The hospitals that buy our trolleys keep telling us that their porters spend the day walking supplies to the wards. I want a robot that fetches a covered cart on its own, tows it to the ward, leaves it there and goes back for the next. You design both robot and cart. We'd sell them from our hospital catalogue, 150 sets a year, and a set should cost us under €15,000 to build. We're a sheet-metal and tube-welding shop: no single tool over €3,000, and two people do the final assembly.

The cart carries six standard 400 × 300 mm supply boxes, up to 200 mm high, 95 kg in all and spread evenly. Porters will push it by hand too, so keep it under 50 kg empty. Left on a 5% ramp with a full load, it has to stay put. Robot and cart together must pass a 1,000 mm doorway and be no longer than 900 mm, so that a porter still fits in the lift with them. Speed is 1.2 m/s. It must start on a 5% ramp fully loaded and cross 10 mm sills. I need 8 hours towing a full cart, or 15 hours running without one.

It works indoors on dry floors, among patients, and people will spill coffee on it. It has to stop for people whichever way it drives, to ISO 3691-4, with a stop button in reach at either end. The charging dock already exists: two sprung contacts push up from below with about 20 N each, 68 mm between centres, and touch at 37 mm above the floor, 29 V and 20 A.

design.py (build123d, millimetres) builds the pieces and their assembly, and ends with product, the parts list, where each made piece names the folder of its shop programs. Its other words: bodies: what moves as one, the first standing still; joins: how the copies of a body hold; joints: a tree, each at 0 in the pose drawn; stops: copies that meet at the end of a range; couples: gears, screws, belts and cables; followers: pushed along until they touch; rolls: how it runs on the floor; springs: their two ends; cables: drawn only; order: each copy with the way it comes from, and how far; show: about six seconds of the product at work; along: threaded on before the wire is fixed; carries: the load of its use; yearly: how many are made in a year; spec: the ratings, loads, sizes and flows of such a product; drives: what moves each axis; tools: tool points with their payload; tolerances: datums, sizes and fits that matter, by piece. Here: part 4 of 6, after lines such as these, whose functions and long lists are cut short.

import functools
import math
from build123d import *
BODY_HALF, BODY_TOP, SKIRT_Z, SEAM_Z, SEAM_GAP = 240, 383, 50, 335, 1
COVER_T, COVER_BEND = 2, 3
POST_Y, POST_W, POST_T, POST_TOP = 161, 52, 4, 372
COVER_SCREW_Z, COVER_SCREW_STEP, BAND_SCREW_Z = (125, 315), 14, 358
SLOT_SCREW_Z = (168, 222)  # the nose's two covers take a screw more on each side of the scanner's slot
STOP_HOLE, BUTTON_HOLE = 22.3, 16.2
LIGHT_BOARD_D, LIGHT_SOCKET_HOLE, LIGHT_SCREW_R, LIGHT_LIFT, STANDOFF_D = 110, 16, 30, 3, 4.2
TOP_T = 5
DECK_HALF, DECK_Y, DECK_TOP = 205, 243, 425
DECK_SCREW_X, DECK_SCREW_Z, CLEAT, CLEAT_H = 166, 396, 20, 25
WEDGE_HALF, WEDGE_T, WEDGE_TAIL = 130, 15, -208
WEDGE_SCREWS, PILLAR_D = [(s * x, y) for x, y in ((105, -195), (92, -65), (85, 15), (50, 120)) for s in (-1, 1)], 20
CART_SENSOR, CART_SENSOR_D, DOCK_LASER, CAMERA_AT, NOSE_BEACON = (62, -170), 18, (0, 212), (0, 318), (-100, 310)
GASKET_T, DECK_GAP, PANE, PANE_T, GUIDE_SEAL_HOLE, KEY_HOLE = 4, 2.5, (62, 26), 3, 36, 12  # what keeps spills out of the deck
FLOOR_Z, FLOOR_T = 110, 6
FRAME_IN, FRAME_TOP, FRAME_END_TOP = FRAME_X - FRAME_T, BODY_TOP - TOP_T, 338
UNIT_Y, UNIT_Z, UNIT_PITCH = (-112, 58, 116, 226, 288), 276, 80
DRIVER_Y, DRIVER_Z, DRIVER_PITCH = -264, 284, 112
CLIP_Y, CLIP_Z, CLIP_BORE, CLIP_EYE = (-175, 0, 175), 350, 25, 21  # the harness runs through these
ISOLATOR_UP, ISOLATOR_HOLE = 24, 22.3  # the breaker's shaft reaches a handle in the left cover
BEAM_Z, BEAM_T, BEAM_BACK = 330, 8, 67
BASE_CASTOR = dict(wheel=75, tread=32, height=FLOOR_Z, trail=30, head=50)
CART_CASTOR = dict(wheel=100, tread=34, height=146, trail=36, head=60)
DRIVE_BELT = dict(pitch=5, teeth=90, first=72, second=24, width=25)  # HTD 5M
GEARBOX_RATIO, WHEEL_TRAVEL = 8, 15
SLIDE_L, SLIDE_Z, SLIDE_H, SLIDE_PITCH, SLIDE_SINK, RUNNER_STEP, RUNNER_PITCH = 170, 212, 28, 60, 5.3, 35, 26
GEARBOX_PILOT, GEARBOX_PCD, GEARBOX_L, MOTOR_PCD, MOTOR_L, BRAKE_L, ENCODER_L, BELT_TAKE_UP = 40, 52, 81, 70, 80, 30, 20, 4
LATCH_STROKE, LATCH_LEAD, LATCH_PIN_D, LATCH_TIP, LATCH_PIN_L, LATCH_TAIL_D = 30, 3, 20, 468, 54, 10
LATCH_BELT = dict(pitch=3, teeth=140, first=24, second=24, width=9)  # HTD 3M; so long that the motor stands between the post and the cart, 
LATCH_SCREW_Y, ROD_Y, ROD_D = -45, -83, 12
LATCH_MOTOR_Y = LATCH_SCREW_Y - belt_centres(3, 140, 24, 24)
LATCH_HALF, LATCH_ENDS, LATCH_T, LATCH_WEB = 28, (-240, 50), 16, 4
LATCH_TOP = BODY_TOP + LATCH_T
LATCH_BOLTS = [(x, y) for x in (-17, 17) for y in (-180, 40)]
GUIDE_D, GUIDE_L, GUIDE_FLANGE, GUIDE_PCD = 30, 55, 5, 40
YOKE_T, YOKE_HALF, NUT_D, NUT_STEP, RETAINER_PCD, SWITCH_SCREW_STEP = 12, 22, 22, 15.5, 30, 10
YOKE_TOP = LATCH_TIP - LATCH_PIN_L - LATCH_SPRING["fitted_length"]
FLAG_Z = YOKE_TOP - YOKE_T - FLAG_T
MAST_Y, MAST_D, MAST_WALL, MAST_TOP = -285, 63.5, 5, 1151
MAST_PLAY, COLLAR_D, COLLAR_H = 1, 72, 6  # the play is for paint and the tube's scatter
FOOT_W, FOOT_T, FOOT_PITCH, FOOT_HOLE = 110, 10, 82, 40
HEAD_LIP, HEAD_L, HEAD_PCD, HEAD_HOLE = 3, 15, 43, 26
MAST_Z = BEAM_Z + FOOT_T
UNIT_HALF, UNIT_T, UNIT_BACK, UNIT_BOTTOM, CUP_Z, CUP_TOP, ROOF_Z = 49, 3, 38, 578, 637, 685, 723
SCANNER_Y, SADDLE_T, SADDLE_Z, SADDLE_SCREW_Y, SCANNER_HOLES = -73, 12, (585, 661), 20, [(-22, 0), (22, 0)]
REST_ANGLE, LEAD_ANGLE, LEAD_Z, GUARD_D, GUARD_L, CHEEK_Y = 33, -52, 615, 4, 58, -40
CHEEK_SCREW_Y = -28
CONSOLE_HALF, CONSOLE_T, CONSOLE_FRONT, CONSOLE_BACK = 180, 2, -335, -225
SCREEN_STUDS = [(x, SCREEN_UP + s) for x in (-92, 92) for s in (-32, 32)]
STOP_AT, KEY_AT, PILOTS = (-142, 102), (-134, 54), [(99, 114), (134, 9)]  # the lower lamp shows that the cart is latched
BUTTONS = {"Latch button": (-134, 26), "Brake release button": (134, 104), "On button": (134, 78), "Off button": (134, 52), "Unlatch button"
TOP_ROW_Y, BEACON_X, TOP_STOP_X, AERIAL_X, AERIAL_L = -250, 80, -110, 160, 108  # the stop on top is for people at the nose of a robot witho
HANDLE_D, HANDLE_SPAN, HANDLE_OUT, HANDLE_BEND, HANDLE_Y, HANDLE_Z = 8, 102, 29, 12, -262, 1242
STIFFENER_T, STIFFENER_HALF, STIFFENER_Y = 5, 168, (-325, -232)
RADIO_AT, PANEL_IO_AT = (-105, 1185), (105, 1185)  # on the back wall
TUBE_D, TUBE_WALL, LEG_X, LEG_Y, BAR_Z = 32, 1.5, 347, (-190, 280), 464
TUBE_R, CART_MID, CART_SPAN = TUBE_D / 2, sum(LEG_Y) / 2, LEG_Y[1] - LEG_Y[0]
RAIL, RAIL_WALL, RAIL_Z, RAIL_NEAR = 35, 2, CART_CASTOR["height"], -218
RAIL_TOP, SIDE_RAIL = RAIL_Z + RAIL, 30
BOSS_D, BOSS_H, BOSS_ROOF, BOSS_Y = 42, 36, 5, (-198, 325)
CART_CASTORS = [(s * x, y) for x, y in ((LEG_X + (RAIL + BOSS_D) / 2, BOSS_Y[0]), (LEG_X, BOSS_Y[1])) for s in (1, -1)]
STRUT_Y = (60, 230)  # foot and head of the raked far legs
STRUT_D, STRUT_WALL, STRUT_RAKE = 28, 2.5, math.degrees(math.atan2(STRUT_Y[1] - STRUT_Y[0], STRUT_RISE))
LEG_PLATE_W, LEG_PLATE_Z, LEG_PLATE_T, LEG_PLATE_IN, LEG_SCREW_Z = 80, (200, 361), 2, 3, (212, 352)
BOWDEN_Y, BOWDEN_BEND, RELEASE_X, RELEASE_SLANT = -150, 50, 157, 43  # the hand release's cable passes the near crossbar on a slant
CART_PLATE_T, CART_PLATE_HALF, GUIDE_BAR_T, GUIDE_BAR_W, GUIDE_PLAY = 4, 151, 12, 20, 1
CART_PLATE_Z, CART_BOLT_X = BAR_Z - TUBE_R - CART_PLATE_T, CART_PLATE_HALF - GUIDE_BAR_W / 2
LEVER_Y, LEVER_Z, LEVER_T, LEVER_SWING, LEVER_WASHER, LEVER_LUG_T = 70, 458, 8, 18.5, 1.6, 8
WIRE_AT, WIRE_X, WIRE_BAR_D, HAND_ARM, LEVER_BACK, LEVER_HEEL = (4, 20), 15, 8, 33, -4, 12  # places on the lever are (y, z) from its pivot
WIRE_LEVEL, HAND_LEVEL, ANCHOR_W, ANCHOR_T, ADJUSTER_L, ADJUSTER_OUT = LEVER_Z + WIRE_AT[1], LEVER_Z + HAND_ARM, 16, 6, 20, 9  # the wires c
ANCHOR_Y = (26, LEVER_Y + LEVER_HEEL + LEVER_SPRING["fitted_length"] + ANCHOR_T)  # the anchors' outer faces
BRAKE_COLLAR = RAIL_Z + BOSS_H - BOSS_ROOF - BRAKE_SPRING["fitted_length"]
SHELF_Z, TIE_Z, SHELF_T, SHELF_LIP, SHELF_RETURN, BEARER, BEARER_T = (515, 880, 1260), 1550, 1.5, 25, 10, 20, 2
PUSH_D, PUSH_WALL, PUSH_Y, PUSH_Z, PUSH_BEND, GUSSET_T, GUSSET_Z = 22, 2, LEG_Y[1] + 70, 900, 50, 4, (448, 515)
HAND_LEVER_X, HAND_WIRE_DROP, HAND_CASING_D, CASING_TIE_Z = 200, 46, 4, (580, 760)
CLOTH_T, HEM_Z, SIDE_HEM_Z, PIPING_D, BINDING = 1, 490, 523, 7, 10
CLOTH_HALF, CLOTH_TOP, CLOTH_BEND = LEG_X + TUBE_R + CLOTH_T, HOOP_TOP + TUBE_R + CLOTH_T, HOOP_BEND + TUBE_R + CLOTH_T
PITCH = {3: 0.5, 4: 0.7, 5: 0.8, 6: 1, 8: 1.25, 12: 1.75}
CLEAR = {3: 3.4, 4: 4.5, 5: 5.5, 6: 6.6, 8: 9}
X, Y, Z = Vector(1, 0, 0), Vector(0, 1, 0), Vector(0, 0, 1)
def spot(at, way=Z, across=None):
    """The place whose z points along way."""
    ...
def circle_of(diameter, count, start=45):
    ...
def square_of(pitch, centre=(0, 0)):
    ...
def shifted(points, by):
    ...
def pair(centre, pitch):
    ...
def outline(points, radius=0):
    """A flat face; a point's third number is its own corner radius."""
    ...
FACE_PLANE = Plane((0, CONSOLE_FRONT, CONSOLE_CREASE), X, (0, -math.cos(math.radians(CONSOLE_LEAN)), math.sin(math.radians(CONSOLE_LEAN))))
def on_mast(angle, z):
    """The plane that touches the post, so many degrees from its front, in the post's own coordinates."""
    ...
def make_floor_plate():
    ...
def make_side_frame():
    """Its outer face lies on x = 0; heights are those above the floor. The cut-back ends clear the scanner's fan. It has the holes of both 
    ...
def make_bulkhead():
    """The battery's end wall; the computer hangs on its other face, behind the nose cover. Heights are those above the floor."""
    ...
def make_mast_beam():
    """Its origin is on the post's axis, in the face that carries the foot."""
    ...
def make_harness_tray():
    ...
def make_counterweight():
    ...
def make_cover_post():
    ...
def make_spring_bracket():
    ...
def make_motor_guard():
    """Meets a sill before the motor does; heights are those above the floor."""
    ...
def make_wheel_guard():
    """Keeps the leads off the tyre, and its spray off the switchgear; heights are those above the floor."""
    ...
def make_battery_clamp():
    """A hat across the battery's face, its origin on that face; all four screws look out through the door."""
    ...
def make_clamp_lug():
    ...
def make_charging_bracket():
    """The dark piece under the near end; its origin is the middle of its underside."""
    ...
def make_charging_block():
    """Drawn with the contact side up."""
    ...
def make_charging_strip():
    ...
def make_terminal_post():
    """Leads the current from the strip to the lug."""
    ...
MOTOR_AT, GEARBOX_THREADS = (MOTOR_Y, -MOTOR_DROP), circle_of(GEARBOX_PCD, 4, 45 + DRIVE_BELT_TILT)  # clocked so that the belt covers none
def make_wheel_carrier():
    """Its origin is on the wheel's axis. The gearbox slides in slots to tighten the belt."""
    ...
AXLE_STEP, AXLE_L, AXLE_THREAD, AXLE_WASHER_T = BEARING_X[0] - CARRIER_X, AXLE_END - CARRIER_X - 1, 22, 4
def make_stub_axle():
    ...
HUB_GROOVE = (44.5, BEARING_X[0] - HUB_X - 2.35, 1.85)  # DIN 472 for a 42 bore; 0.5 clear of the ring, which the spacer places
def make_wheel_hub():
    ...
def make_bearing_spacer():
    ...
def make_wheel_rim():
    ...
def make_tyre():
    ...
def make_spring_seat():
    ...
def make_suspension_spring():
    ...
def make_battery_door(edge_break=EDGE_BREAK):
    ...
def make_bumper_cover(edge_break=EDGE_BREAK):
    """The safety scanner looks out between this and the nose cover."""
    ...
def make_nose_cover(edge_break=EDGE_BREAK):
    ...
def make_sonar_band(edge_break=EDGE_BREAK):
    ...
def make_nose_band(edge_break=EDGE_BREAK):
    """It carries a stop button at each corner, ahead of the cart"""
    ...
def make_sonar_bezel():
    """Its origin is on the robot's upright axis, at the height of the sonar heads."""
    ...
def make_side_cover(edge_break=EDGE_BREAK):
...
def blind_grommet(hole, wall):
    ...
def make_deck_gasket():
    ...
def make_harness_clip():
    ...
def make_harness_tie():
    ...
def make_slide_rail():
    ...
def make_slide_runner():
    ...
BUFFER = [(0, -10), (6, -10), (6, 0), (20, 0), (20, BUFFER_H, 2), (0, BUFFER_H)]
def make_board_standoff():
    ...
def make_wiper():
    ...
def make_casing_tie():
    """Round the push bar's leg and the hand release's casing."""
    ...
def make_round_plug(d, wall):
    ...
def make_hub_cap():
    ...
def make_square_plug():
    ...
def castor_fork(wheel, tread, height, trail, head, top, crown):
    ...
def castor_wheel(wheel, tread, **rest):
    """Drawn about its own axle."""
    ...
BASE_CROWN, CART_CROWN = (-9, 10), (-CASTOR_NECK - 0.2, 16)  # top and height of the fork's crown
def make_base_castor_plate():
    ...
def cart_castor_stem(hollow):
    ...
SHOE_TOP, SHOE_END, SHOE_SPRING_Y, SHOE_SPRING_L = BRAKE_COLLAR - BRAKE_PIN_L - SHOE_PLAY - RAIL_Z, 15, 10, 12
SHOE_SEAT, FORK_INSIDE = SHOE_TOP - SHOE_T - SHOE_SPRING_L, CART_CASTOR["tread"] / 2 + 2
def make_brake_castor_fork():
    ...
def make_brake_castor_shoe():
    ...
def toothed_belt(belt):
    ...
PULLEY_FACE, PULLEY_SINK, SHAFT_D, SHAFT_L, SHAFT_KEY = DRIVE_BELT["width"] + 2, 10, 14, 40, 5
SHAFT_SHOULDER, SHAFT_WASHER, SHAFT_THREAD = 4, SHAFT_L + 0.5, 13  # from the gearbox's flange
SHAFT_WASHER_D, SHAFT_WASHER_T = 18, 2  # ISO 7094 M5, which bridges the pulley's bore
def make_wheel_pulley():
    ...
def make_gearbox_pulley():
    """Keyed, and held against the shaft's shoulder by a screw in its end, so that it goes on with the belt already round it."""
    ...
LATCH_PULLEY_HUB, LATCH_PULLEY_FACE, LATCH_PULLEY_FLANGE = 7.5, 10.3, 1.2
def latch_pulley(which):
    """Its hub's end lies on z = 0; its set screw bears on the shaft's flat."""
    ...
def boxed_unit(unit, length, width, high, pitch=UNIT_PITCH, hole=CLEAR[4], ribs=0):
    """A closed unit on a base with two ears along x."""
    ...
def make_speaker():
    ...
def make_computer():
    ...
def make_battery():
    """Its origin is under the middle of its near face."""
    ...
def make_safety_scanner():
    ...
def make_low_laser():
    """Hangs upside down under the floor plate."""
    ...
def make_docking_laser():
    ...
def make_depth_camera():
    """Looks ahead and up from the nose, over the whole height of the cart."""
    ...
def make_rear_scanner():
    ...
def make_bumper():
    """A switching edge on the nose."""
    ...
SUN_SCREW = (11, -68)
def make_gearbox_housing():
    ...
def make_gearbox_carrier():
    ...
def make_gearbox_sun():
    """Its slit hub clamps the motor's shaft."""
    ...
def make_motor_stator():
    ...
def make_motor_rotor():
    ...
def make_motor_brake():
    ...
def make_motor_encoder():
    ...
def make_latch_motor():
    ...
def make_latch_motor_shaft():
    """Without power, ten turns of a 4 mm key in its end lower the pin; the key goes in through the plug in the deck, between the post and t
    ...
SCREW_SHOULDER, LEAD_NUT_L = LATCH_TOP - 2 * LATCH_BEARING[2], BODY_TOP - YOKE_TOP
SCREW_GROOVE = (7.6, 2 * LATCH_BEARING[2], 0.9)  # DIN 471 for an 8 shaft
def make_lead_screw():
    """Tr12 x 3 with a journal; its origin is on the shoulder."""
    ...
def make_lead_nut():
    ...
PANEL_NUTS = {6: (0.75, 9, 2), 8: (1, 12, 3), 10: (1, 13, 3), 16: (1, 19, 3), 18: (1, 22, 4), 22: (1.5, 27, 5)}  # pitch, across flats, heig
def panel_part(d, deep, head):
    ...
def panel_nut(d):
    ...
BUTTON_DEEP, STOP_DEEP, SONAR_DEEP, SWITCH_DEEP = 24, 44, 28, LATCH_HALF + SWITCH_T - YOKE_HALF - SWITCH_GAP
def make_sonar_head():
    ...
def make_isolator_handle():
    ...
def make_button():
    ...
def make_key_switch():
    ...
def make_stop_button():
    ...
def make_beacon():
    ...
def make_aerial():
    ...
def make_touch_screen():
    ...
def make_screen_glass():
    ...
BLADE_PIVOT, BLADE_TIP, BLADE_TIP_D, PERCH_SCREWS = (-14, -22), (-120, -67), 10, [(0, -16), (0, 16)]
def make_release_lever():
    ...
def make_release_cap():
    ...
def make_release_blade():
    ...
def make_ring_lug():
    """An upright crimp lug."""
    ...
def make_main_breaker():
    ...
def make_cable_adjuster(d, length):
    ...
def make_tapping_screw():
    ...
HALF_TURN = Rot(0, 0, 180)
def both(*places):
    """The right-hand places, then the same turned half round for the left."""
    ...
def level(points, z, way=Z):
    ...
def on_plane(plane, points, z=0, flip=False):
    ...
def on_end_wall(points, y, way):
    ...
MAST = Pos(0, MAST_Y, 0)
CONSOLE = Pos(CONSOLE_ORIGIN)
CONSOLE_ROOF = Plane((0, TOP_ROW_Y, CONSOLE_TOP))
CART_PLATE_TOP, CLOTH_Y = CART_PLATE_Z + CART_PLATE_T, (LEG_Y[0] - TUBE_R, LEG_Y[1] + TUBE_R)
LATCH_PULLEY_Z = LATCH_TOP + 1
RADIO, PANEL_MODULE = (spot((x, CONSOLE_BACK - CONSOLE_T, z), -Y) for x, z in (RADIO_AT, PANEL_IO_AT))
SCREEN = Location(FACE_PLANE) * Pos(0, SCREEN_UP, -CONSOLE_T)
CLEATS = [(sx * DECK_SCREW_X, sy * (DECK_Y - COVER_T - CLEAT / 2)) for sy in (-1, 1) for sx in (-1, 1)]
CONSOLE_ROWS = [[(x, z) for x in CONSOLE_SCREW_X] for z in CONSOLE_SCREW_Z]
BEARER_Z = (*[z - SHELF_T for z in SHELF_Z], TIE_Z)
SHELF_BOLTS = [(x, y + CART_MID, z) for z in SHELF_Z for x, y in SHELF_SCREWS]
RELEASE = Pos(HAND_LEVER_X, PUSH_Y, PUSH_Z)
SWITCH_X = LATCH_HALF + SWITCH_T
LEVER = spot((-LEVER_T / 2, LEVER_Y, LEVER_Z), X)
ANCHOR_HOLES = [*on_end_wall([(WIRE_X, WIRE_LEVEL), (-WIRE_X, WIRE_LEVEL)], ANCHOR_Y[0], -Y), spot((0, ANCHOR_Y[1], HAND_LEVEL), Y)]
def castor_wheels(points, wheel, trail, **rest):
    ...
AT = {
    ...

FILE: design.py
    "Cover screw": both(*[spot((BODY_HALF, s * POST_Y + step, z), X) for s in (-1, 1)
                          for step, z in ((0, BAND_SCREW_Z), *[(u * COVER_SCREW_STEP, z) for u in (-1, 1) for z in COVER_SCREW_Z])])
    + [spot((s * BODY_HALF, POST_Y + COVER_SCREW_STEP, z), X * s) for s in (1, -1) for z in SLOT_SCREW_Z],
    "Deck cleat": level(CLEATS, BODY_TOP),
    "Deck pillar": level(WEDGE_SCREWS, BODY_TOP),
    "Deck gasket": [Pos(0, 0, BODY_TOP)],
    "Deck cover": [Pos(0, 0, BODY_TOP)],
    "Deck screw": both(*on_end_wall(pair((0, DECK_SCREW_Z), 2 * DECK_SCREW_X), -DECK_Y, -Y)),
    "Dock window": level([DOCK_LASER], DECK_TOP),
    "Guide grommet": [Pos(0, 0, DECK_TOP)],
    "Key plug": [Pos(0, LATCH_MOTOR_Y, DECK_TOP)],
    "Coupling plate": [Pos(0, 0, DECK_TOP)],
    "Coupling screw, thread lock": level(WEDGE_SCREWS, DECK_TOP + WEDGE_T),
    "Cart sensor": level([CART_SENSOR], DECK_TOP),
    "Cart sensor nut": level([CART_SENSOR], DECK_TOP - COVER_T, -Z),
    "Docking laser": level([DOCK_LASER], BODY_TOP),
    "Docking laser screw": level(DOCK_LASER_HOLES, BODY_TOP + 3),
    "Depth camera": level([CAMERA_AT], BODY_TOP),
    "Camera screw": level(CAMERA_HOLES, BODY_TOP + 3),
    # latch
    "Latch plate": [Pos(0, 0, BODY_TOP)],
    "Latch plate nut": level(LATCH_BOLTS, FRAME_TOP, -Z),
    "Latch plate screw": level(LATCH_BOLTS, LATCH_TOP),
    "Pin guide": [Pos(0, 0, BODY_TOP)],
    "Guide screw": level(GUIDE_SCREWS, LATCH_TOP + GUIDE_FLANGE),
    "Wiper ring": [Pos(0, 0, BODY_TOP + WIPER_GROOVE[1] + WIPER_GROOVE[2] / 2)],
    "Latch pin": [Pos(0, 0, LATCH_TIP - LATCH_PIN_L)],
    "Latch spring": [Pos(0, 0, YOKE_TOP)],
    "Latch yoke": [Pos(0, 0, YOKE_TOP - YOKE_T)],
    "Guide rod": [Pos(0, ROD_Y, LATCH_TOP)],
    "Yoke bush": [Pos(0, ROD_Y, YOKE_TOP - YOKE_T)],
    "Pin flag": [Pos(0, 0, FLAG_Z)],
    "Flag screw, thread lock": [spot((0, 0, FLAG_Z), -Z)],
    "Lead nut": [Pos(0, LATCH_SCREW_Y, YOKE_TOP)],
    "Lead nut screw, thread lock": level(NUT_SCREWS, YOKE_TOP + 5),
    "Lead screw": [Pos(0, LATCH_SCREW_Y, SCREW_SHOULDER)],
    "Latch bearing inner ring": [Pos(0, LATCH_SCREW_Y, SCREW_SHOULDER + k * LATCH_BEARING[2]) for k in (0, 1)],
    "Latch bearing outer ring": [Pos(0, LATCH_SCREW_Y, SCREW_SHOULDER + k * LATCH_BEARING[2]) for k in (0, 1)],
    "Retaining washer": level(RETAINERS, LATCH_TOP),
    "Retaining screw, thread lock": level(RETAINERS, LATCH_TOP + 1),
    "Screw circlip": [Pos(0, LATCH_SCREW_Y, LATCH_TOP)],
    "Lead screw pulley": [Pos(0, LATCH_SCREW_Y, LATCH_PULLEY_Z)],
    "Latch motor pulley": [Pos(0, LATCH_MOTOR_Y, LATCH_PULLEY_Z)],
    "Latch set screw, thread lock": [spot((7, y, LATCH_PULLEY_Z + LATCH_PULLEY_HUB / 2), X) for y in (LATCH_SCREW_Y, LATCH_MOTOR_Y)],
    "Latch belt": [Pos(0, LATCH_SCREW_Y, LATCH_PULLEY_Z + LATCH_PULLEY_HUB + LATCH_PULLEY_FLANGE + LATCH_PULLEY_FACE / 2) * Rot(0, 0, -90)],
    "Latch motor": [Pos(0, LATCH_MOTOR_Y, LATCH_TOP - LATCH_WEB)],
    "Latch motor shaft": [Pos(0, LATCH_MOTOR_Y, LATCH_TOP - LATCH_WEB)],
    "Latch motor screw": level(LATCH_MOTOR_SCREWS, LATCH_TOP),
    "Switch bracket": [Pos(LATCH_HALF, LATCH_SCREW_Y, BODY_TOP)],
    "Switch bracket screw": [spot((SWITCH_X, y, BODY_TOP + z), X) for y, z in SWITCH_SCREWS],
    "Limit switch": [spot((SWITCH_X, y, z), X) for y, z in SWITCHES],
    "Limit switch nut": [spot((LATCH_HALF, y, z), -X) for y, z in SWITCHES],
    # post, scanner unit and console
    "Mast foot": [MAST * Pos(0, 0, BEAM_Z)],
    "Mast tube": [MAST * Pos(0, 0, MAST_Z)],
    "Mast head": [CONSOLE],
    "Mast bolt, thread lock": level(square_of(FOOT_PITCH, (0, MAST_Y)), MAST_Z),
    "Mast collar": [MAST * Pos(0, 0, BODY_TOP)],
    "Mast grommet": [MAST * Location(on_mast(LEAD_ANGLE, LEAD_Z))],
    "Rest screw": [MAST * Location(on_mast(*at)) for at in MAST_TAPS[2:]],
    "Scanner bracket": [MAST * Pos(0, 0, UNIT_BOTTOM)],
    "Scanner saddle": [MAST * Pos(0, 0, z) for z in SADDLE_Z],
    "Scanner shelf": [MAST * Pos(0, 0, CUP_Z)],
    "Scanner roof": [MAST * Pos(0, 0, ROOF_Z)],
    "Scanner cup": [MAST * Pos(0, 0, CUP_Z)],
    "Scanner guard": [MAST * Pos(0, SCANNER_Y - UNIT_HALF + GUARD_D / 2, ROOF_Z - GUARD_L)],
    "Saddle screw": [spot((s * UNIT_HALF, MAST_Y + SADDLE_SCREW_Y, SADDLE_Z[0]), X * s) for s in (1, -1)],
    "Cup screw": [spot((s * (UNIT_HALF + COVER_T), MAST_Y + SADDLE_SCREW_Y, SADDLE_Z[1]), X * s) for s in (1, -1)],
    "Cheek nut": [spot((s * (UNIT_HALF - UNIT_T), MAST_Y + CHEEK_SCREW_Y, SADDLE_Z[1]), X * -s) for s in (1, -1)],
    "Cheek screw": [spot((s * (UNIT_HALF + COVER_T), MAST_Y + CHEEK_SCREW_Y, SADDLE_Z[1]), X * s) for s in (1, -1)],
    "Bracket screw": on_end_wall([(0, z) for z in SADDLE_Z], MAST_Y + UNIT_BACK + UNIT_T, Y),
    "Rear scanner": [MAST * Pos(0, SCANNER_Y, CUP_Z + UNIT_T)],
    "Rear scanner screw": level(shifted(SCANNER_HOLES, (0, MAST_Y + SCANNER_Y)), CUP_Z, -Z),
    "Console case": [CONSOLE],
    "Console face": [CONSOLE],
    "Console stiffener": [CONSOLE * Pos(0, 0, CONSOLE_T)],
    "Console grommet": [CONSOLE * Pos(0, 0, CONSOLE_T + STIFFENER_T)],
    "Harness tie": [CONSOLE * Pos(0, 0, CONSOLE_T + STIFFENER_T + 2)],
    "Console foot screw, thread lock": level(shifted(HEAD_SCREWS, (0, MAST_Y)), MAST_TOP + CONSOLE_T + STIFFENER_T),
    "Console nut": [*on_end_wall(CONSOLE_ROWS[0], CONSOLE_FRONT + 2 * CONSOLE_T, Y), *on_end_wall(CONSOLE_ROWS[1], CONSOLE_BACK - CONSOLE_T, -Y)],
    "Console screw": [*on_end_wall(CONSOLE_ROWS[0], CONSOLE_FRONT, -Y), *on_end_wall(CONSOLE_ROWS[1], CONSOLE_BACK + CONSOLE_T, Y)],
    "Console handle": [spot((s * CONSOLE_HALF, HANDLE_Y, HANDLE_Z), X * s, Z) for s in (1, -1)],
    "Handle screw": [spot((s * (CONSOLE_HALF - CONSOLE_T), y, z), X * -s) for s in (1, -1) for y, z in HANDLE_SCREWS],
    "Radio": [RADIO],
    "Panel module": [PANEL_MODULE],
    "Module screw": on_end_wall(pair(RADIO_AT, UNIT_PITCH) + pair(PANEL_IO_AT, UNIT_PITCH), CONSOLE_BACK, Y),
    "Touch screen": [SCREEN],
    "Screen glass": [SCREEN],
    "Screen stud": on_plane(FACE_PLANE, SCREEN_STUDS, flip=True),
    "Screen nut": on_plane(FACE_PLANE, SCREEN_STUDS, -CONSOLE_T - 3, True),
    "Stop legend ring": on_plane(FACE_PLANE, [STOP_AT]) + on_plane(CONSOLE_ROOF, [(TOP_STOP_X, 0)]),
    "Emergency stop button": on_plane(FACE_PLANE, [STOP_AT], 1) + on_plane(CONSOLE_ROOF, [(TOP_STOP_X, 0)], 1),
    "Stop button nut": on_plane(FACE_PLANE, [STOP_AT], -CONSOLE_T, True) + on_plane(CONSOLE_ROOF, [(TOP_STOP_X, 0)], -CONSOLE_T, True),
    "Key switch": on_plane(FACE_PLANE, [KEY_AT]),
    **{name: on_plane(FACE_PLANE, [at]) for name, at in BUTTONS.items()},
    "Beacon": on_plane(CONSOLE_ROOF, [(BEACON_X, 0)]),
    "Button nut": [*on_plane(FACE_PLANE, [KEY_AT, *BUTTONS.values()], -CONSOLE_T, True), *on_plane(CONSOLE_ROOF, [(BEACON_X, 0)], -CONSOLE_T, True)],
    "Pilot lamp": on_plane(FACE_PLANE, PILOTS),
    "Aerial": on_plane(CONSOLE_ROOF, pair((0, 0), 2 * AERIAL_X)),
    "Small panel nut": [*on_plane(FACE_PLANE, PILOTS, -CONSOLE_T, True), *on_plane(CONSOLE_ROOF, pair((0, 0), 2 * AERIAL_X), -CONSOLE_T, True)],
}
ROBOT = list(AT)
AT |= {
    "Near hoop": [Pos(0, LEG_Y[0], 0)],
    "Far hoop": [Pos(0, LEG_Y[1], 0)],
    "Crossbar": [Pos(0, y, BAR_Z) for y in LEG_Y],
    "Crossbar sleeve": level(CART_BOLTS, BAR_Z),
    "Side rail": [Pos(s * LEG_X, CART_MID, BAR_Z) * Rot(0, 0, 90) * Rot(90 - 90 * s, 0, 0) for s in (1, -1)],
    "Lower rail": [Pos(s * LEG_X, RAIL_NEAR, RAIL_Z + RAIL / 2) * Rot(0, 0, 90) for s in (1, -1)],
    "Far leg": [Pos(s * LEG_X, STRUT_Y[0], RAIL_TOP) * Rot(-STRUT_RAKE, 0, 0) for s in (1, -1)],
    "Castor boss": level(CART_CASTORS, RAIL_Z),
    "Shelf bearer": [Pos(0, CART_MID, z) * at for z in BEARER_Z for at in both(Pos(LEG_X - TUBE_R, 0, 0) * Rot(0, 180, 0))],
    "Rail plug": [spot((s * LEG_X, RAIL_NEAR, RAIL_Z + RAIL / 2), Y) for s in (1, -1)],
    "Hoop plug": level(pair((0, LEG_Y[1]), 2 * LEG_X), HOOP_FEET[1]),
    "Cart castor stem": level(CART_CASTORS[2:], RAIL_Z),
    "Cart castor fork": level(CART_CASTORS[2:], RAIL_Z),
    "Cart castor wheel": castor_wheels(CART_CASTORS[2:], **CART_CASTOR),
    "Brake castor stem": level(CART_CASTORS[:2], RAIL_Z),
    "Brake castor fork": level(CART_CASTORS[:2], RAIL_Z),
    "Brake castor wheel": castor_wheels(CART_CASTORS[:2], **CART_CASTOR),
    "Brake castor shoe": level(CART_CASTORS[:2], RAIL_Z),
    "Brake castor spring": level(shifted(CART_CASTORS[:2], (0, SHOE_SPRING_Y)), RAIL_Z + SHOE_SEAT),
    "Brake pin": level(CART_CASTORS[:2], BRAKE_COLLAR),
    "Brake spring": level(CART_CASTORS[:2], BRAKE_COLLAR),
    "Brake adjuster": level(CART_CASTORS[:2], RAIL_Z + BOSS_H),
    "Leg plate": [spot((LEG_X, CLOTH_Y[0], 0), -Y), spot((-LEG_X, CLOTH_Y[0] - LEG_PLATE_T, 0), Y, -X)],
    "Leg plate screw": on_end_wall(LEG_SCREWS, CLOTH_Y[0] - LEG_PLATE_T, -Y),
    "Cart plate": [Pos(0, 0, CART_PLATE_Z)],
    "Guide bar": [Pos(0, 0, CART_PLATE_Z - GUIDE_BAR_T / 2) * Rot(0, a, 0) for a in (0, 180)],
    "Cart plate bolt, thread lock": level(CART_BOLTS, BAR_Z + TUBE_R),
    "Cable anchor": on_end_wall(pair((0, CART_PLATE_TOP), 2 * WIRE_X), ANCHOR_Y[0] + ANCHOR_T, -Y) + on_end_wall([(0, CART_PLATE_TOP)], ANCHOR_Y[1], -Y),
    "Lever lug": [LEVER * Pos(0, 0, -LEVER_WASHER - LEVER_LUG_T)],
    "Lever washer": [LEVER * Pos(0, 0, -LEVER_WASHER)],
    "Lever pivot, thread lock": [LEVER * Pos(0, 0, -LEVER_WASHER)],
    "Brake lever": [LEVER],
    "Wire bar": [Pos(0, LEVER_Y + WIRE_AT[0], WIRE_LEVEL)],
    "Lever spring": [spot((0, LEVER_Y + LEVER_HEEL, HAND_LEVEL), Y)],
    "Cable stop": [at * Pos(0, 0, ADJUSTER_OUT) for at in ANCHOR_HOLES],
    "Cable stop nut": ANCHOR_HOLES,
    "Rail grommet": [spot((s * LEG_X + out * SIDE_RAIL / 2, BOWDEN_Y, BAR_Z), X * out) for s in (1, -1) for out in (1, -1)],
    "Crossbar liner": [spot((RELEASE_X, LEG_Y[0], BAR_Z), RELEASE_WAY, Z)],
    "Shelf": [Pos(0, CART_MID, z - SHELF_T) for z in SHELF_Z],
    "Shelf screw": [Pos(*at) for at in SHELF_BOLTS],
    "Shelf nut": [spot((x, y, z - SHELF_T - BEARER_T), -Z) for x, y, z in SHELF_BOLTS],
    "Push bar": [Pos(0, PUSH_Y, 0)],
    "Push bar gusset": [spot((s * LEG_X, LEG_Y[1], 0), X) for s in (1, -1)],
    "Push bar plug": level(pair((0, PUSH_Y), 2 * LEG_X), HOOP_FEET[1]),
    "Casing tie": [Pos(LEG_X, PUSH_Y, z) for z in CASING_TIE_Z],
    "Release lever": [RELEASE],
    "Release blade": [RELEASE],
    "Release cap": [RELEASE],
    "Release screw": [RELEASE * Pos(x, y, 15) for x, y in PERCH_SCREWS],
    "Cover band": [Pos(0, CART_MID, 0)],
    "Cover front": [spot((0, CLOTH_Y[0], 0), -Y)],
    "Cover back": [spot((0, CLOTH_Y[1] + CLOTH_T, 0), -Y)],
    "Cover door": [spot((0, CLOTH_Y[0] - CLOTH_T, 0), -Y)],
    "Zip": [spot((0, CLOTH_Y[0] - CLOTH_T, 0), -Y)],
    "Zip flap": [spot((0, CLOTH_Y[0] - 3 * CLOTH_T, 0), -Y)],
    "Piping": [Pos(0, CLOTH_Y[0] + PIPING_D / 2, 0), Pos(0, CLOTH_Y[1] - PIPING_D / 2, 0) * HALF_TURN],
}
CART = [name for name in AT if name not in ROBOT]


def make_piping():
    """Its two tapes lie on the band and the end panel and are sewn through, so both are cut to their finished size."""
    r = PIPING_D / 2
    path, face = arch(CLOTH_HALF + r, SIDE_HEM_Z, CLOTH_TOP + r, CLOTH_BEND + r), -r - CLOTH_T
    tapes = outline([(r + BINDING, face - 0.5), (r + BINDING, face), (r, face), (r, BINDING - r), (r - 0.5, BINDING - r), (r - 0.5, face - 0.5 + PIPING_D),
                     (-r, face - 0.5 + PIPING_D, r - 0.5), (-r, face - 0.5, r - 0.5)])
    with BuildPart() as cord:
        sweep(Plane(path.start_point(), X, Z) * tapes, path)
    return cord.part


def copies(name, piece):
    return [at * piece for at in AT[name]]


if __name__ == "__main__":
    assembly = Compound(children=[
        *copies("Floor plate", make_floor_plate()),  # Floor plate
        *copies("Side frame", make_side_frame()),  # Side frame
        *copies("Bulkhead", make_bulkhead()),  # Bulkhead
        *copies("Mast beam", make_mast_beam()),  # Mast beam
        *copies("Harness tray", make_harness_tray()),  # Harness tray
        *copies("Clamp lug", make_clamp_lug()),  # Clamp lug
        *copies("Cover post", make_cover_post()),  # Cover post
        *copies("Spring bracket", make_spring_bracket()),  # Spring bracket
        *copies("Frame nut", clinch_nut(6)),  # Frame nut
        *copies("Floor grommet", grommet(30, 24, FLOOR_T)),  # Floor grommet
        *copies("Beam grommet", grommet(FOOT_HOLE, 34, BEAM_T)),  # Beam grommet
        *copies("Base castor plate", make_base_castor_plate()),  # Base castor plate
        *copies("Base castor fork", castor_fork(**BASE_CASTOR, top=BASE_CROWN[0], crown=BASE_CROWN[1])),  # Base castor fork
        *copies("Base castor wheel", castor_wheel(**BASE_CASTOR)),  # Base castor wheel
        *copies("Castor screw, thread lock", button_screw(6, 8)),  # Castor screw, thread lock
        *copies("Motor guard", make_motor_guard()),  # Motor guard
        *copies("Motor guard screw, thread lock", button_screw(4, 8)),  # Motor guard screw, thread lock
        *copies("Wheel guard", make_wheel_guard()),  # Wheel guard
        *copies("Wheel guard screw, thread lock", button_screw(4, 6)),  # Wheel guard screw, thread lock
        *copies("Counterweight", make_counterweight()),  # Counterweight
        *copies("Counterweight screw, thread lock", cap_screw(8, 20)),  # Counterweight screw, thread lock
        *copies("Slide rail", make_slide_rail()),  # Slide rail
        *copies("Rail screw, thread lock", cap_screw(4, 16)),  # Rail screw, thread lock
        *copies("Slide runner", make_slide_runner()),  # Slide runner
        *copies("Wheel carrier", make_wheel_carrier()),  # Wheel carrier
        *copies("Carrier screw, thread lock", cap_screw(4, 16)),  # Carrier screw, thread lock
        *copies("Stub axle", make_stub_axle()),  # Stub axle
        *copies("Wheel hub", make_wheel_hub()),  # Wheel hub
        *copies("Hub bearing inner ring", ring(20, 27, 12)),  # Hub bearing inner ring
        *copies("Hub bearing outer ring", ring(27.1, 42, 12)),  # Hub bearing outer ring
        *copies("Bearing spacer", make_bearing_spacer()),  # Bearing spacer
        *copies("Hub circlip", circlip(36, HUB_GROOVE[0], 1.75)),  # Hub circlip
        *copies("Axle washer", ring(8.4, 23, AXLE_WASHER_T)),  # Axle washer
        *copies("Axle screw, thread lock", button_screw(8, 20)),  # Axle screw, thread lock
        *copies("Hub cap", make_hub_cap()),  # Hub cap

        *copies("Wheel pulley", make_wheel_pulley()),  # Wheel pulley
        *copies("Pulley screw, thread lock", cap_screw(6, 25)),  # Pulley screw, thread lock
        *copies("Wheel rim", make_wheel_rim()),  # Wheel rim
        *copies("Tyre", make_tyre()),  # Tyre
        *copies("Wheel screw, thread lock", cap_screw(6, 20)),  # Wheel screw, thread lock
        *copies("Gearbox housing", make_gearbox_housing()),  # Gearbox housing
        *copies("Gearbox carrier", make_gearbox_carrier()),  # Gearbox carrier
        *copies("Gearbox sun", make_gearbox_sun()),  # Gearbox sun
        *copies("Clamping hub screw", cap_screw(4, 12)),  # Clamping hub screw
        *copies("Gearbox screw, thread lock", cap_screw(5, 20)),  # Gearbox screw, thread lock
        *copies("Gearbox pulley", make_gearbox_pulley()),  # Gearbox pulley
        *copies("Shaft washer", ring(CLEAR[5], SHAFT_WASHER_D, SHAFT_WASHER_T)),  # Shaft washer
        *copies("Shaft screw, thread lock", button_screw(5, 12)),  # Shaft screw, thread lock
        *copies("Drive belt", toothed_belt(DRIVE_BELT)),  # Drive belt
        *copies("Drive motor stator", make_motor_stator()),  # Drive motor stator
        *copies("Drive motor rotor", make_motor_rotor()),  # Drive motor rotor
        *copies("Drive brake", make_motor_brake()),  # Drive brake
        *copies("Drive brake disc", ring(8, 40, 5, -MOTOR_L - 5.1)),  # Drive brake disc
        *copies("Drive encoder", make_motor_encoder()),  # Drive encoder
        *copies("Motor screw, thread lock", cap_screw(5, 16)),  # Motor screw, thread lock
        *copies("Spring seat", make_spring_seat()),  # Spring seat
        *copies("Seat screw, thread lock", cap_screw(6, 25)),  # Seat screw, thread lock
        *copies("Suspension spring", make_suspension_spring()),  # Suspension spring
        *copies("Preload stud, thread lock", stud(6, -40, 0)),  # Preload stud, thread lock
        *copies("Preload nut", nut(6)),  # Preload nut
        *copies("Droop buffer", lathe_part(BUFFER)),  # Droop buffer
        *copies("Bump buffer", lathe_part(BUFFER)),  # Bump buffer
        *copies("Buffer nut", nut(6)),  # Buffer nut
        *copies("Battery", make_battery()),  # Battery
        *copies("Battery clamp", make_battery_clamp()),  # Battery clamp
        *copies("Clamp screw", cap_screw(5, 10)),  # Clamp screw
        *copies("Charging bracket", make_charging_bracket()),  # Charging bracket
        *copies("Charging bracket screw", button_screw(5, 8)),  # Charging bracket screw
        *copies("Charge lead clip", make_harness_clip()),  # Charge lead clip
        *copies("Charge clip screw", button_screw(4, 12)),  # Charge clip screw
        *copies("Charge clip nut", lock_nut(4)),  # Charge clip nut
        *copies("Charging block", make_charging_block()),  # Charging block
        *copies("Block nut", clinch_nut(4)),  # Block nut
        *copies("Block screw, thread lock", flat_screw(4, 20)),  # Block screw, thread lock
        *copies("Charging strip", make_charging_strip()),  # Charging strip
        *copies("Terminal post", make_terminal_post()),  # Terminal post
        *copies("Terminal screw", flat_screw(4, 25)),  # Terminal screw
        *copies("Ring lug", make_ring_lug()),  # Ring lug
        *copies("Terminal washer", ring(4.1, 7.6, 0.9)),  # Terminal washer
        *copies("Lug nut", lock_nut(4)),  # Lug nut
        *copies("Servo driver", boxed_unit("Servo driver", 100, 66, 30, DRIVER_PITCH, ribs=6)),  # Servo driver
        *copies("Main breaker", make_main_breaker()),  # Main breaker
        *copies("Drive contactor", boxed_unit("Drive contactor", 68, 56, 40)),  # Drive contactor
        *copies("Power relay", boxed_unit("Power relay", 68, 56, 28)),  # Power relay
        *copies("Brake relay", boxed_unit("Brake relay", 68, 56, 28)),  # Brake relay
        *copies("Converter", boxed_unit("Converter", 68, 56, 28, ribs=7)),  # Converter
        *copies("Speaker", make_speaker()),  # Speaker
        *copies("Computer", make_computer()),  # Computer
        *copies("Safety relay", boxed_unit("Safety relay", 68, 56, 40)),  # Safety relay
        *copies("Gyroscope", boxed_unit("Gyroscope", 68, 30, 18)),  # Gyroscope
        *copies("Unit screw, thread lock", button_screw(4, 8)),  # Unit screw, thread lock
        *copies("Speaker screw, nylon patch", button_screw(4, 8)),  # Speaker screw, nylon patch
        *copies("Harness clip", make_harness_clip()),  # Harness clip
        *copies("Clip screw, nylon patch", button_screw(4, 8)),  # Clip screw, nylon patch
        *copies("Control board", make_control_board()),  # Control board
        *copies("Board standoff", make_board_standoff()),  # Board standoff
        *copies("Board screw", button_screw(3, 6)),  # Board screw
        *copies("Safety scanner", make_safety_scanner()),  # Safety scanner
        *copies("Safety scanner screw", button_screw(5, 12)),  # Safety scanner screw
        *copies("Low laser", make_low_laser()),  # Low laser
        *copies("Low laser screw", button_screw(4, 8)),  # Low laser screw
        *copies("Top plate", make_top_plate()),  # Top plate
        *copies("Top screw", button_screw(6, 16)),  # Top screw
        *copies("Hood grommet", grommet(30, 24, TOP_T)),  # Hood grommet
        *copies("Sonar band", make_sonar_band()),  # Sonar band
        *copies("Nose band", make_nose_band()),  # Nose band
        *copies("Sonar bezel", make_sonar_bezel()),  # Sonar bezel
        *copies("Sonar head", make_sonar_head()),  # Sonar head
        *copies("Sonar nut", panel_nut(18)),  # Sonar nut
        *copies("Nose legend ring", ring(STOP_HOLE, 40, 1)),  # Nose legend ring
        *copies("Nose stop button", make_stop_button()),  # Nose stop button
        *copies("Nose stop nut", panel_nut(22)),  # Nose stop nut
        *copies("Nose beacon", make_beacon()),  # Nose beacon
        *copies("Nose beacon nut", panel_nut(16)),  # Nose beacon nut
        *copies("Battery door", make_battery_door()),  # Battery door
        *copies("Nose cover", make_nose_cover()),  # Nose cover
        *copies("Bumper cover", make_bumper_cover()),  # Bumper cover
        *copies("Bumper", make_bumper()),  # Bumper
        *copies("Side cover", make_side_cover()),  # Side cover
        *copies("Isolator handle", make_isolator_handle()),  # Isolator handle
        *copies("Isolator nut", panel_nut(22)),  # Isolator nut
        *copies("Cover plug", blind_grommet(ISOLATOR_HOLE, COVER_T)),  # Cover plug
        *copies("Light disc", make_light_disc()),  # Light disc
        *copies("Light board", make_light_board()),  # Light board
        *copies("Light standoff", ring(3, STANDOFF_D, COVER_T + LIGHT_LIFT)),  # Light standoff
        *copies("Light screw", button_screw(3, 6)),  # Light screw
        *copies("Cover screw", button_screw(4, 8)),  # Cover screw
        *copies("Deck cleat", make_deck_cleat()),  # Deck cleat
        *copies("Deck pillar", make_deck_pillar()),  # Deck pillar
        *copies("Deck gasket", make_deck_gasket()),  # Deck gasket
        *copies("Deck cover", make_deck_cover()),  # Deck cover
        *copies("Deck screw", button_screw(5, 12)),  # Deck screw
        *copies("Dock window", make_dock_window()),  # Dock window
        *copies("Guide grommet", lipped_grommet(GUIDE_SEAL_HOLE, GUIDE_D - 1, COVER_T)),  # Guide grommet
        *copies("Key plug", blind_grommet(KEY_HOLE, COVER_T)),  # Key plug
        *copies("Coupling plate", make_coupling_plate()),  # Coupling plate
        *copies("Coupling screw, thread lock", flat_screw(6, 30)),  # Coupling screw, thread lock
        *copies("Cart sensor", panel_part(CART_SENSOR_D, 34, [(24, 0), (24, 4), (CART_SENSOR_D, 4), (CART_SENSOR_D, WEDGE_T - 1), (0, WEDGE_T - 1)])),  # Cart sensor
        *copies("Cart sensor nut", panel_nut(CART_SENSOR_D)),  # Cart sensor nut
        *copies("Docking laser", make_docking_laser()),  # Docking laser
        *copies("Docking laser screw", button_screw(4, 8)),  # Docking laser screw
        *copies("Depth camera", make_depth_camera()),  # Depth camera
        *copies("Camera screw", button_screw(4, 8)),  # Camera screw
        *copies("Latch plate", make_latch_plate()),  # Latch plate
        *copies("Latch plate nut", clinch_nut(6)),  # Latch plate nut
        *copies("Latch plate screw", cap_screw(6, 25)),  # Latch plate screw
        *copies("Pin guide", make_pin_guide()),  # Pin guide
        *copies("Guide screw", cap_screw(4, 16)),  # Guide screw
        *copies("Wiper ring", make_wiper()),  # Wiper ring
        *copies("Latch pin", make_latch_pin()),  # Latch pin
        *copies("Latch spring", make_latch_spring()),  # Latch spring
        *copies("Latch yoke", make_latch_yoke()),  # Latch yoke
        *copies("Guide rod", make_guide_rod()),  # Guide rod
        *copies("Yoke bush", make_yoke_bush()),  # Yoke bush
        *copies("Pin flag", make_pin_flag()),  # Pin flag
        *copies("Flag screw, thread lock", button_screw(5, 16)),  # Flag screw, thread lock
        *copies("Lead nut", make_lead_nut()),  # Lead nut
        *copies("Lead nut screw, thread lock", cap_screw(4, 16)),  # Lead nut screw, thread lock
        *copies("Lead screw", make_lead_screw()),  # Lead screw
        *copies("Latch bearing inner ring", ring(8, 12.5, 7)),  # Latch bearing inner ring
        *copies("Latch bearing outer ring", ring(12.6, 22, 7)),  # Latch bearing outer ring
        *copies("Retaining washer", ring(4.3, 12, 1)),  # Retaining washer
        *copies("Retaining screw, thread lock", button_screw(4, 10)),  # Retaining screw, thread lock
        *copies("Screw circlip", circlip(SCREW_GROOVE[0], 11.5, 0.8)),  # Screw circlip
        *copies("Lead screw pulley", latch_pulley("first")),  # Lead screw pulley
        *copies("Latch motor pulley", latch_pulley("second")),  # Latch motor pulley
        *copies("Latch set screw, thread lock", stud(4, -4, 0)),  # Latch set screw, thread lock
        *copies("Latch belt", toothed_belt(LATCH_BELT)),  # Latch belt
        *copies("Latch motor", make_latch_motor()),  # Latch motor
        *copies("Latch motor shaft", make_latch_motor_shaft()),  # Latch motor shaft
        *copies("Latch motor screw", button_screw(3, 10)),  # Latch motor screw
        *copies("Switch bracket", make_switch_bracket()),  # Switch bracket
        *copies("Switch bracket screw", button_screw(4, 10)),  # Switch bracket screw
        *copies("Limit switch", panel_part(8, SWITCH_DEEP, [(13, 0), (13, 3), (8, 3), (8, 22), (0, 22)])),  # Limit switch
        *copies("Limit switch nut", panel_nut(8)),  # Limit switch nut
        *copies("Mast foot", make_mast_foot()),  # Mast foot
        *copies("Mast tube", make_mast_tube()),  # Mast tube
        *copies("Mast head", make_mast_head()),  # Mast head
        *copies("Mast bolt, thread lock", cap_screw(8, 20)),  # Mast bolt, thread lock
        *copies("Mast collar", ring(MAST_D - 1.5, COLLAR_D, COLLAR_H)),  # Mast collar
        *copies("Mast grommet", grommet(LEAD_HOLE, 8, MAST_WALL)),  # Mast grommet
        *copies("Rest screw", cap_screw(5, 8)),  # Rest screw
        *copies("Scanner bracket", make_scanner_bracket()),  # Scanner bracket
        *copies("Scanner saddle", make_scanner_saddle()),  # Scanner saddle
        *copies("Scanner shelf", make_scanner_shelf()),  # Scanner shelf
        *copies("Scanner roof", make_scanner_roof()),  # Scanner roof
        *copies("Scanner cup", make_scanner_cup()),  # Scanner cup
        *copies("Scanner guard", make_scanner_guard()),  # Scanner guard
        *copies("Saddle screw", cap_screw(5, 12)),  # Saddle screw
        *copies("Cup screw", button_screw(5, 16)),  # Cup screw
        *copies("Cheek nut", clinch_nut(5)),  # Cheek nut
        *copies("Cheek screw", button_screw(5, 8)),  # Cheek screw
        *copies("Bracket screw", button_screw(5, 16)),  # Bracket screw
        *copies("Rear scanner", make_rear_scanner()),  # Rear scanner
        *copies("Rear scanner screw", button_screw(3, 8)),  # Rear scanner screw
        *copies("Console case", make_console_case()),  # Console case
        *copies("Console face", make_console_face()),  # Console face
        *copies("Console stiffener", make_console_stiffener()),  # Console stiffener
        *copies("Console grommet", grommet(HEAD_HOLE, 22, STIFFENER_T)),  # Console grommet
        *copies("Harness tie", make_harness_tie()),  # Harness tie
        *copies("Console foot screw, thread lock", button_screw(6, 20)),  # Console foot screw, thread lock
        *copies("Console nut", clinch_nut(4)),  # Console nut
        *copies("Console screw", button_screw(4, 8)),  # Console screw
        *copies("Console handle", make_console_handle()),  # Console handle
        *copies("Handle screw", button_screw(4, 8)),  # Handle screw
        *copies("Radio", boxed_unit("Radio", 68, 40, 22, hole=4)),  # Radio
        *copies("Panel module", boxed_unit("Panel module", 68, 40, 22, hole=4)),  # Panel module
        *copies("Module screw", button_screw(4, 6)),  # Module screw
        *copies("Touch screen", make_touch_screen()),  # Touch screen
        *copies("Screen glass", make_screen_glass()),  # Screen glass
        *copies("Screen stud", stud(3, 0, 10)),  # Screen stud
        *copies("Screen nut", nut(3)),  # Screen nut
        *copies("Stop legend ring", ring(STOP_HOLE, 40, 1)),  # Stop legend ring
        *copies("Emergency stop button", make_stop_button()),  # Emergency stop button
        *copies("Stop button nut", panel_nut(22)),  # Stop button nut
        *copies("Key switch", make_key_switch()),  # Key switch
        *copies("Latch button", make_button()),  # Latch button
        *copies("Brake release button", make_button()),  # Brake release button
        *copies("On button", make_button()),  # On button
        *copies("Off button", make_button()),  # Off button
        *copies("Unlatch button", make_button()),  # Unlatch button
        *copies("Beacon", make_beacon()),  # Beacon
        *copies("Button nut", panel_nut(16)),  # Button nut
        *copies("Pilot lamp", panel_part(6, 16, [(8, 0), (8, 1.5), (5, 3), (0, 3)])),  # Pilot lamp
        *copies("Aerial", make_aerial()),  # Aerial
        *copies("Small panel nut", panel_nut(6)),  # Small panel nut
        *copies("Near hoop", make_near_hoop()),  # Near hoop
        *copies("Far hoop", make_far_hoop()),  # Far hoop
        *copies("Crossbar", make_crossbar()),  # Crossbar
        *copies("Crossbar sleeve", make_crossbar_sleeve()),  # Crossbar sleeve
        *copies("Side rail", make_side_rail()),  # Side rail
        *copies("Lower rail", make_lower_rail()),  # Lower rail
        *copies("Far leg", make_far_leg()),  # Far leg
        *copies("Castor boss", make_castor_boss()),  # Castor boss
        *copies("Shelf bearer", make_shelf_bearer()),  # Shelf bearer
        *copies("Rail plug", make_square_plug()),  # Rail plug
        *copies("Hoop plug", make_round_plug(TUBE_D, TUBE_WALL)),  # Hoop plug
        *copies("Cart castor stem", cart_castor_stem(False)),  # Cart castor stem
        *copies("Cart castor fork", castor_fork(**CART_CASTOR, top=CART_CROWN[0], crown=CART_CROWN[1])),  # Cart castor fork
        *copies("Cart castor wheel", castor_wheel(**CART_CASTOR)),  # Cart castor wheel
        *copies("Brake castor stem", cart_castor_stem(True)),  # Brake castor stem
        *copies("Brake castor fork", make_brake_castor_fork()),  # Brake castor fork
        *copies("Brake castor wheel", castor_wheel(**CART_CASTOR)),  # Brake castor wheel
        *copies("Brake castor shoe", make_brake_castor_shoe()),  # Brake castor shoe
        *copies("Brake castor spring", ring(7, 8, SHOE_SPRING_L)),  # Brake castor spring
        *copies("Brake pin", make_brake_pin()),  # Brake pin
        *copies("Brake spring", make_brake_spring()),  # Brake spring
        *copies("Brake adjuster", make_cable_adjuster(6, BOSS_ROOF)),  # Brake adjuster
        *copies("Leg plate", make_leg_plate()),  # Leg plate
        *copies("Leg plate screw", make_tapping_screw()),  # Leg plate screw
        *copies("Cart plate", make_cart_plate()),  # Cart plate
        *copies("Guide bar", make_guide_bar()),  # Guide bar
        *copies("Cart plate bolt, thread lock", cap_screw(6, 45)),  # Cart plate bolt, thread lock
        *copies("Cable anchor", make_cable_anchor()),  # Cable anchor
        *copies("Lever lug", make_lever_lug()),  # Lever lug
        *copies("Lever washer", ring(6.4, 12, LEVER_WASHER)),  # Lever washer
        *copies("Lever pivot, thread lock", screw([*shank(5, 8), (5.98, 0), (5.98, 10), (10, 10), (10, 14.5), (0, 14.5)], 5)),  # Lever pivot, thread lock
        *copies("Brake lever", make_brake_lever()),  # Brake lever
        *copies("Wire bar", make_wire_bar()),  # Wire bar
        *copies("Lever spring", make_lever_spring()),  # Lever spring
        *copies("Cable stop", make_cable_adjuster(5, ADJUSTER_L)),  # Cable stop
        *copies("Cable stop nut", nut(5)),  # Cable stop nut
        *copies("Rail grommet", lipped_grommet(BOWDEN_HOLE, 14, TUBE_WALL)),  # Rail grommet
        *copies("Crossbar liner", ring(5, RELEASE_HOLE, LINER_L, -LINER_L / 2)),  # Crossbar liner
        *copies("Shelf", make_shelf()),  # Shelf
        *copies("Shelf screw", button_screw(5, 12)),  # Shelf screw
        *copies("Shelf nut", lock_nut(5)),  # Shelf nut
        *copies("Push bar", make_push_bar()),  # Push bar
        *copies("Push bar gusset", make_push_bar_gusset()),  # Push bar gusset
        *copies("Push bar plug", make_round_plug(PUSH_D, PUSH_WALL)),  # Push bar plug
        *copies("Casing tie", make_casing_tie()),  # Casing tie
        *copies("Release lever", make_release_lever()),  # Release lever
        *copies("Release blade", make_release_blade()),  # Release blade
        *copies("Release cap", make_release_cap()),  # Release cap
        *copies("Release screw", cap_screw(5, 25)),  # Release screw
        *copies("Cover band", make_cover_band()),  # Cover band
        *copies("Cover front", make_cover_front()),  # Cover front
        *copies("Cover back", make_cover_back()),  # Cover back
        *copies("Cover door", make_cover_door()),  # Cover door
        *copies("Zip", make_zip()),  # Zip
        *copies("Zip flap", make_zip_flap()),  # Zip flap
        *copies("Piping", make_piping()),  # Piping
    ])


# ======== The product
STEEL, SHAFT_STEEL, TURNING_STEEL = "mild steel S235", "steel C45", "free-cutting steel 11SMnPb30"
SHEET_ALLOY, BAR_ALLOY, ACETAL = "aluminium 5052-H32", "aluminium 6061-T6", "acetal (POM)"
WHITE, BLACK, FRAME_PAINT, NAVY = "#eceef4 paint", "black paint", "dark grey paint", "#0f1e38 plastic"
MOTOR_UNIT = "brushless servo motor 60 mm, 24 V, 200 W, 3000 rpm, 0.64 N m, with spring brake 1 N m and 1000-line encoder"
GEARBOX_UNIT = f"planetary gearbox 60 mm, {GEARBOX_RATIO}:1, sealed"
LATCH_MOTOR_UNIT = "planetary gear motor 36 mm, 24 V, 300 rpm, 0.6 N m, with suppression capacitors and a hexagon socket in its shaft"
LEAD_SCREW_UNIT = "lead screw Tr12 x 3 with journal and flanged bronze nut"
BASE_CASTOR_UNIT = "swivel castor, top plate 72 x 72, 75 x 32 rubber, 75 kg"
CART_CASTOR_UNIT = "swivel castor, stem M12 x 10, 100 x 34 rubber, 80 kg"
BRAKE_CASTOR_UNIT = "swivel castor with a friction shoe on the tread, worked through its hollow stem M12 x 10, 100 x 34 rubber, 80 kg"
SCREEN_UNIT = "touch screen 7 inch, 24 V 6 W, Ethernet"
RELEASE_UNIT = "cycle brake lever for a 22 mm bar, 11 mm pull"


def made(folder, material, finish):
    return {"folder": folder, "material": material, "finish": finish}


def bought(name, material, finish, grams, threads=None):
    return {"bought": name, "material": material, "finish": finish, "grams": grams} | ({"threads": threads} if threads else {})


def thread(d, start, end, male=False, pitch=None):
    return {"male": male, "d": d, "pitch": pitch or PITCH[d], "from": start, "to": end}


def tapped(d, points, z0, z1):
    return [thread(d, (x, y, z0), (x, y, z1)) for x, y in points]


def rubber(name, grams):
    return bought(name, "rubber", "black rubber", grams) | {"flexible": True}


def clip(name, grams):
    return bought(name, "spring steel", "blackened steel", grams) | {"flexible": True}


def in_panel(name, finish, grams, d, deep):
    return bought(name, "brass and PA6", finish, grams, [thread(d, (0, 0, 0), (0, 0, -min(deep - 1, 14)), True, PANEL_NUTS[d][0])])


def panel_nut_entry(d):
    pitch, across_flats, high = PANEL_NUTS[d]
    return bought(f"panel nut M{d} x {pitch}", "brass", "nickel", round(d * high / 18, 1), [thread(d, (0, 0, 0), (0, 0, high), pitch=pitch)])


BUFFER_ENTRY = bought("rubber buffer 20 x 15 with stud M6 x 10", "rubber NR", "black rubber", 10, [thread(6, (0, 0, 0), (0, 0, -10), True)])
LATCH_PULLEY_ENTRY = bought("timing pulley HTD 3M, 24 teeth, 9 mm belt, bore 8", "aluminium 6061", "aluminium", 13, [thread(4, (4, 0, LATCH_PULLEY_HUB / 2), (8, 0, LATCH_PULLEY_HUB / 2))])
CLIP_ENTRY = bought(f"cable P-clip {CLIP_BORE} mm, 12 wide, for M4", "PA6", "black plastic", 3)
LEGEND_ENTRY = bought("emergency stop legend ring 22 x 40", "ABS", "#e6b422 plastic", 1)
STOP_ENTRY = in_panel("low-profile emergency stop switch for a 22 mm hole, 30 mm mushroom, 2 NC", "#b8261c plastic", 50, 22, STOP_DEEP)
BEACON_ENTRY = in_panel("LED beacon lamp 46 mm, green, 24 V 1 W", "#5cf0b0 plastic", 45, 16, 14)

PIECES = {
    "Floor plate": made("floor_plate", STEEL, FRAME_PAINT),
    "Side frame": made("side_frame", STEEL, FRAME_PAINT),
    "Bulkhead": made("bulkhead", STEEL, FRAME_PAINT),
    "Mast beam": made("mast_beam", STEEL, FRAME_PAINT),
    "Harness tray": made("harness_tray", STEEL, FRAME_PAINT),
    "Clamp lug": made("clamp_lug", STEEL, FRAME_PAINT),
    "Cover post": made("cover_post", STEEL, FRAME_PAINT),
    "Spring bracket": made("spring_bracket", STEEL, FRAME_PAINT),
    "Frame nut": {"bought": "CLINCH M6"},
    "Floor grommet": rubber("push-in cable grommet, 30 mm hole, 6 long", 5),
    "Beam grommet": rubber("push-in cable grommet, 40 mm hole, 8 long", 7),
    "Base castor plate": bought(BASE_CASTOR_UNIT, "zinc steel", "blackened steel", 190),
    "Base castor fork": bought(BASE_CASTOR_UNIT, "zinc steel", "blackened steel", 230),
    "Base castor wheel": bought(BASE_CASTOR_UNIT, "rubber", "black rubber", 120),
    "Castor screw, thread lock": {"bought": "ISO7380 M6x8"},
    "Motor guard": made("motor_guard", STEEL, BLACK),
    "Motor guard screw, thread lock": {"bought": "ISO7380 M4x8"},
    "Wheel guard": made("wheel_guard", "steel DC01", BLACK),
    "Wheel guard screw, thread lock": {"bought": "ISO7380 M4x6"},
    "Counterweight": made("counterweight", STEEL, BLACK),
    "Counterweight screw, thread lock": {"bought": "ISO4762 M8x20"},
    "Slide rail": bought(f"linear guide rail, size 15, {SLIDE_L} long", "bearing steel 100Cr6", "steel", 245),
    "Rail screw, thread lock": {"bought": "ISO4762 M4x16"},
    "Slide runner": bought("linear guide ball carriage, size 15, sealed, 11 kN", "bearing steel 100Cr6", "steel", 180, tapped(4, square_of(RUNNER_PITCH), SLIDE_H, SLIDE_H - 5)),
    "Wheel carrier": made("wheel_carrier", "structural steel S355", "blackened steel"),
    "Carrier screw, thread lock": {"bought": "ISO4762 M4x16"},
    "Stub axle": made("stub_axle", SHAFT_STEEL, "blackened steel"),
    "Wheel hub": made("wheel_hub", BAR_ALLOY, "aluminium"),
    "Hub bearing inner ring": {"bought": "BEARING 6004"},
    "Hub bearing outer ring": {"bought": "BEARING 6004"},
    "Bearing spacer": made("bearing_spacer", TURNING_STEEL, "blackened steel"),
    "Hub circlip": clip("bore circlip DIN 472 42 x 1.75, groove 44.5 x 1.85", 5.4),
    "Axle washer": bought("heavy washer DIN 6340 M8, 8.4 x 23 x 4, hardened", "steel C45", "blackened steel", 11),
    "Axle screw, thread lock": {"bought": "ISO7380 M8x20"},
    "Hub cap": bought("finned hole plug 36 mm, domed", "LDPE", "black plastic", 4),
    "Wheel pulley": bought("timing pulley HTD 5M, 72 teeth, 25 mm belt, ring type, bore 56", "aluminium 6061", "aluminium", 400),
    "Pulley screw, thread lock": {"bought": "ISO4762 M6x25"},
    "Wheel rim": made("wheel_rim", BAR_ALLOY, "aluminium"),
    "Tyre": made("tyre", "rubber NBR", "black rubber"),
    "Wheel screw, thread lock": {"bought": "ISO4762 M6x20"},
    "Gearbox housing": bought(GEARBOX_UNIT, "steel and aluminium", "dark grey paint", 680, tapped(5, GEARBOX_THREADS, 0, -9) + tapped(5, circle_of(MOTOR_PCD, 4), -GEARBOX_L, 12 - GEARBOX_L)),
    "Gearbox carrier": bought(GEARBOX_UNIT, "steel C45", "steel", 260, tapped(5, [(0, 0)], SHAFT_L, SHAFT_L - SHAFT_THREAD)),
    "Gearbox sun": bought(GEARBOX_UNIT, "steel C45", "steel", 130, [thread(4, (SUN_SCREW[0], 0.75, SUN_SCREW[1]), (SUN_SCREW[0], 12, SUN_SCREW[1]))]),
    "Clamping hub screw": {"bought": "ISO4762 M4x12"},
    "Gearbox screw, thread lock": {"bought": "ISO4762 M5x20"},
    "Gearbox pulley": bought("timing pulley HTD 5M, 24 teeth, 25 mm belt, bore 14, keyway", "aluminium 6061", "aluminium", 70),
    "Shaft washer": bought("extra large washer ISO 7094 M5", "zinc steel", "zinc steel", 3.6),
    "Shaft screw, thread lock": {"bought": "ISO7380 M5x12"},
    "Drive belt": rubber("timing belt HTD 5M, 5 mm pitch, 25 wide, endless, 450 long, 90 teeth", 38),
    "Drive motor stator": bought(MOTOR_UNIT, "aluminium and copper", "black paint", 760),
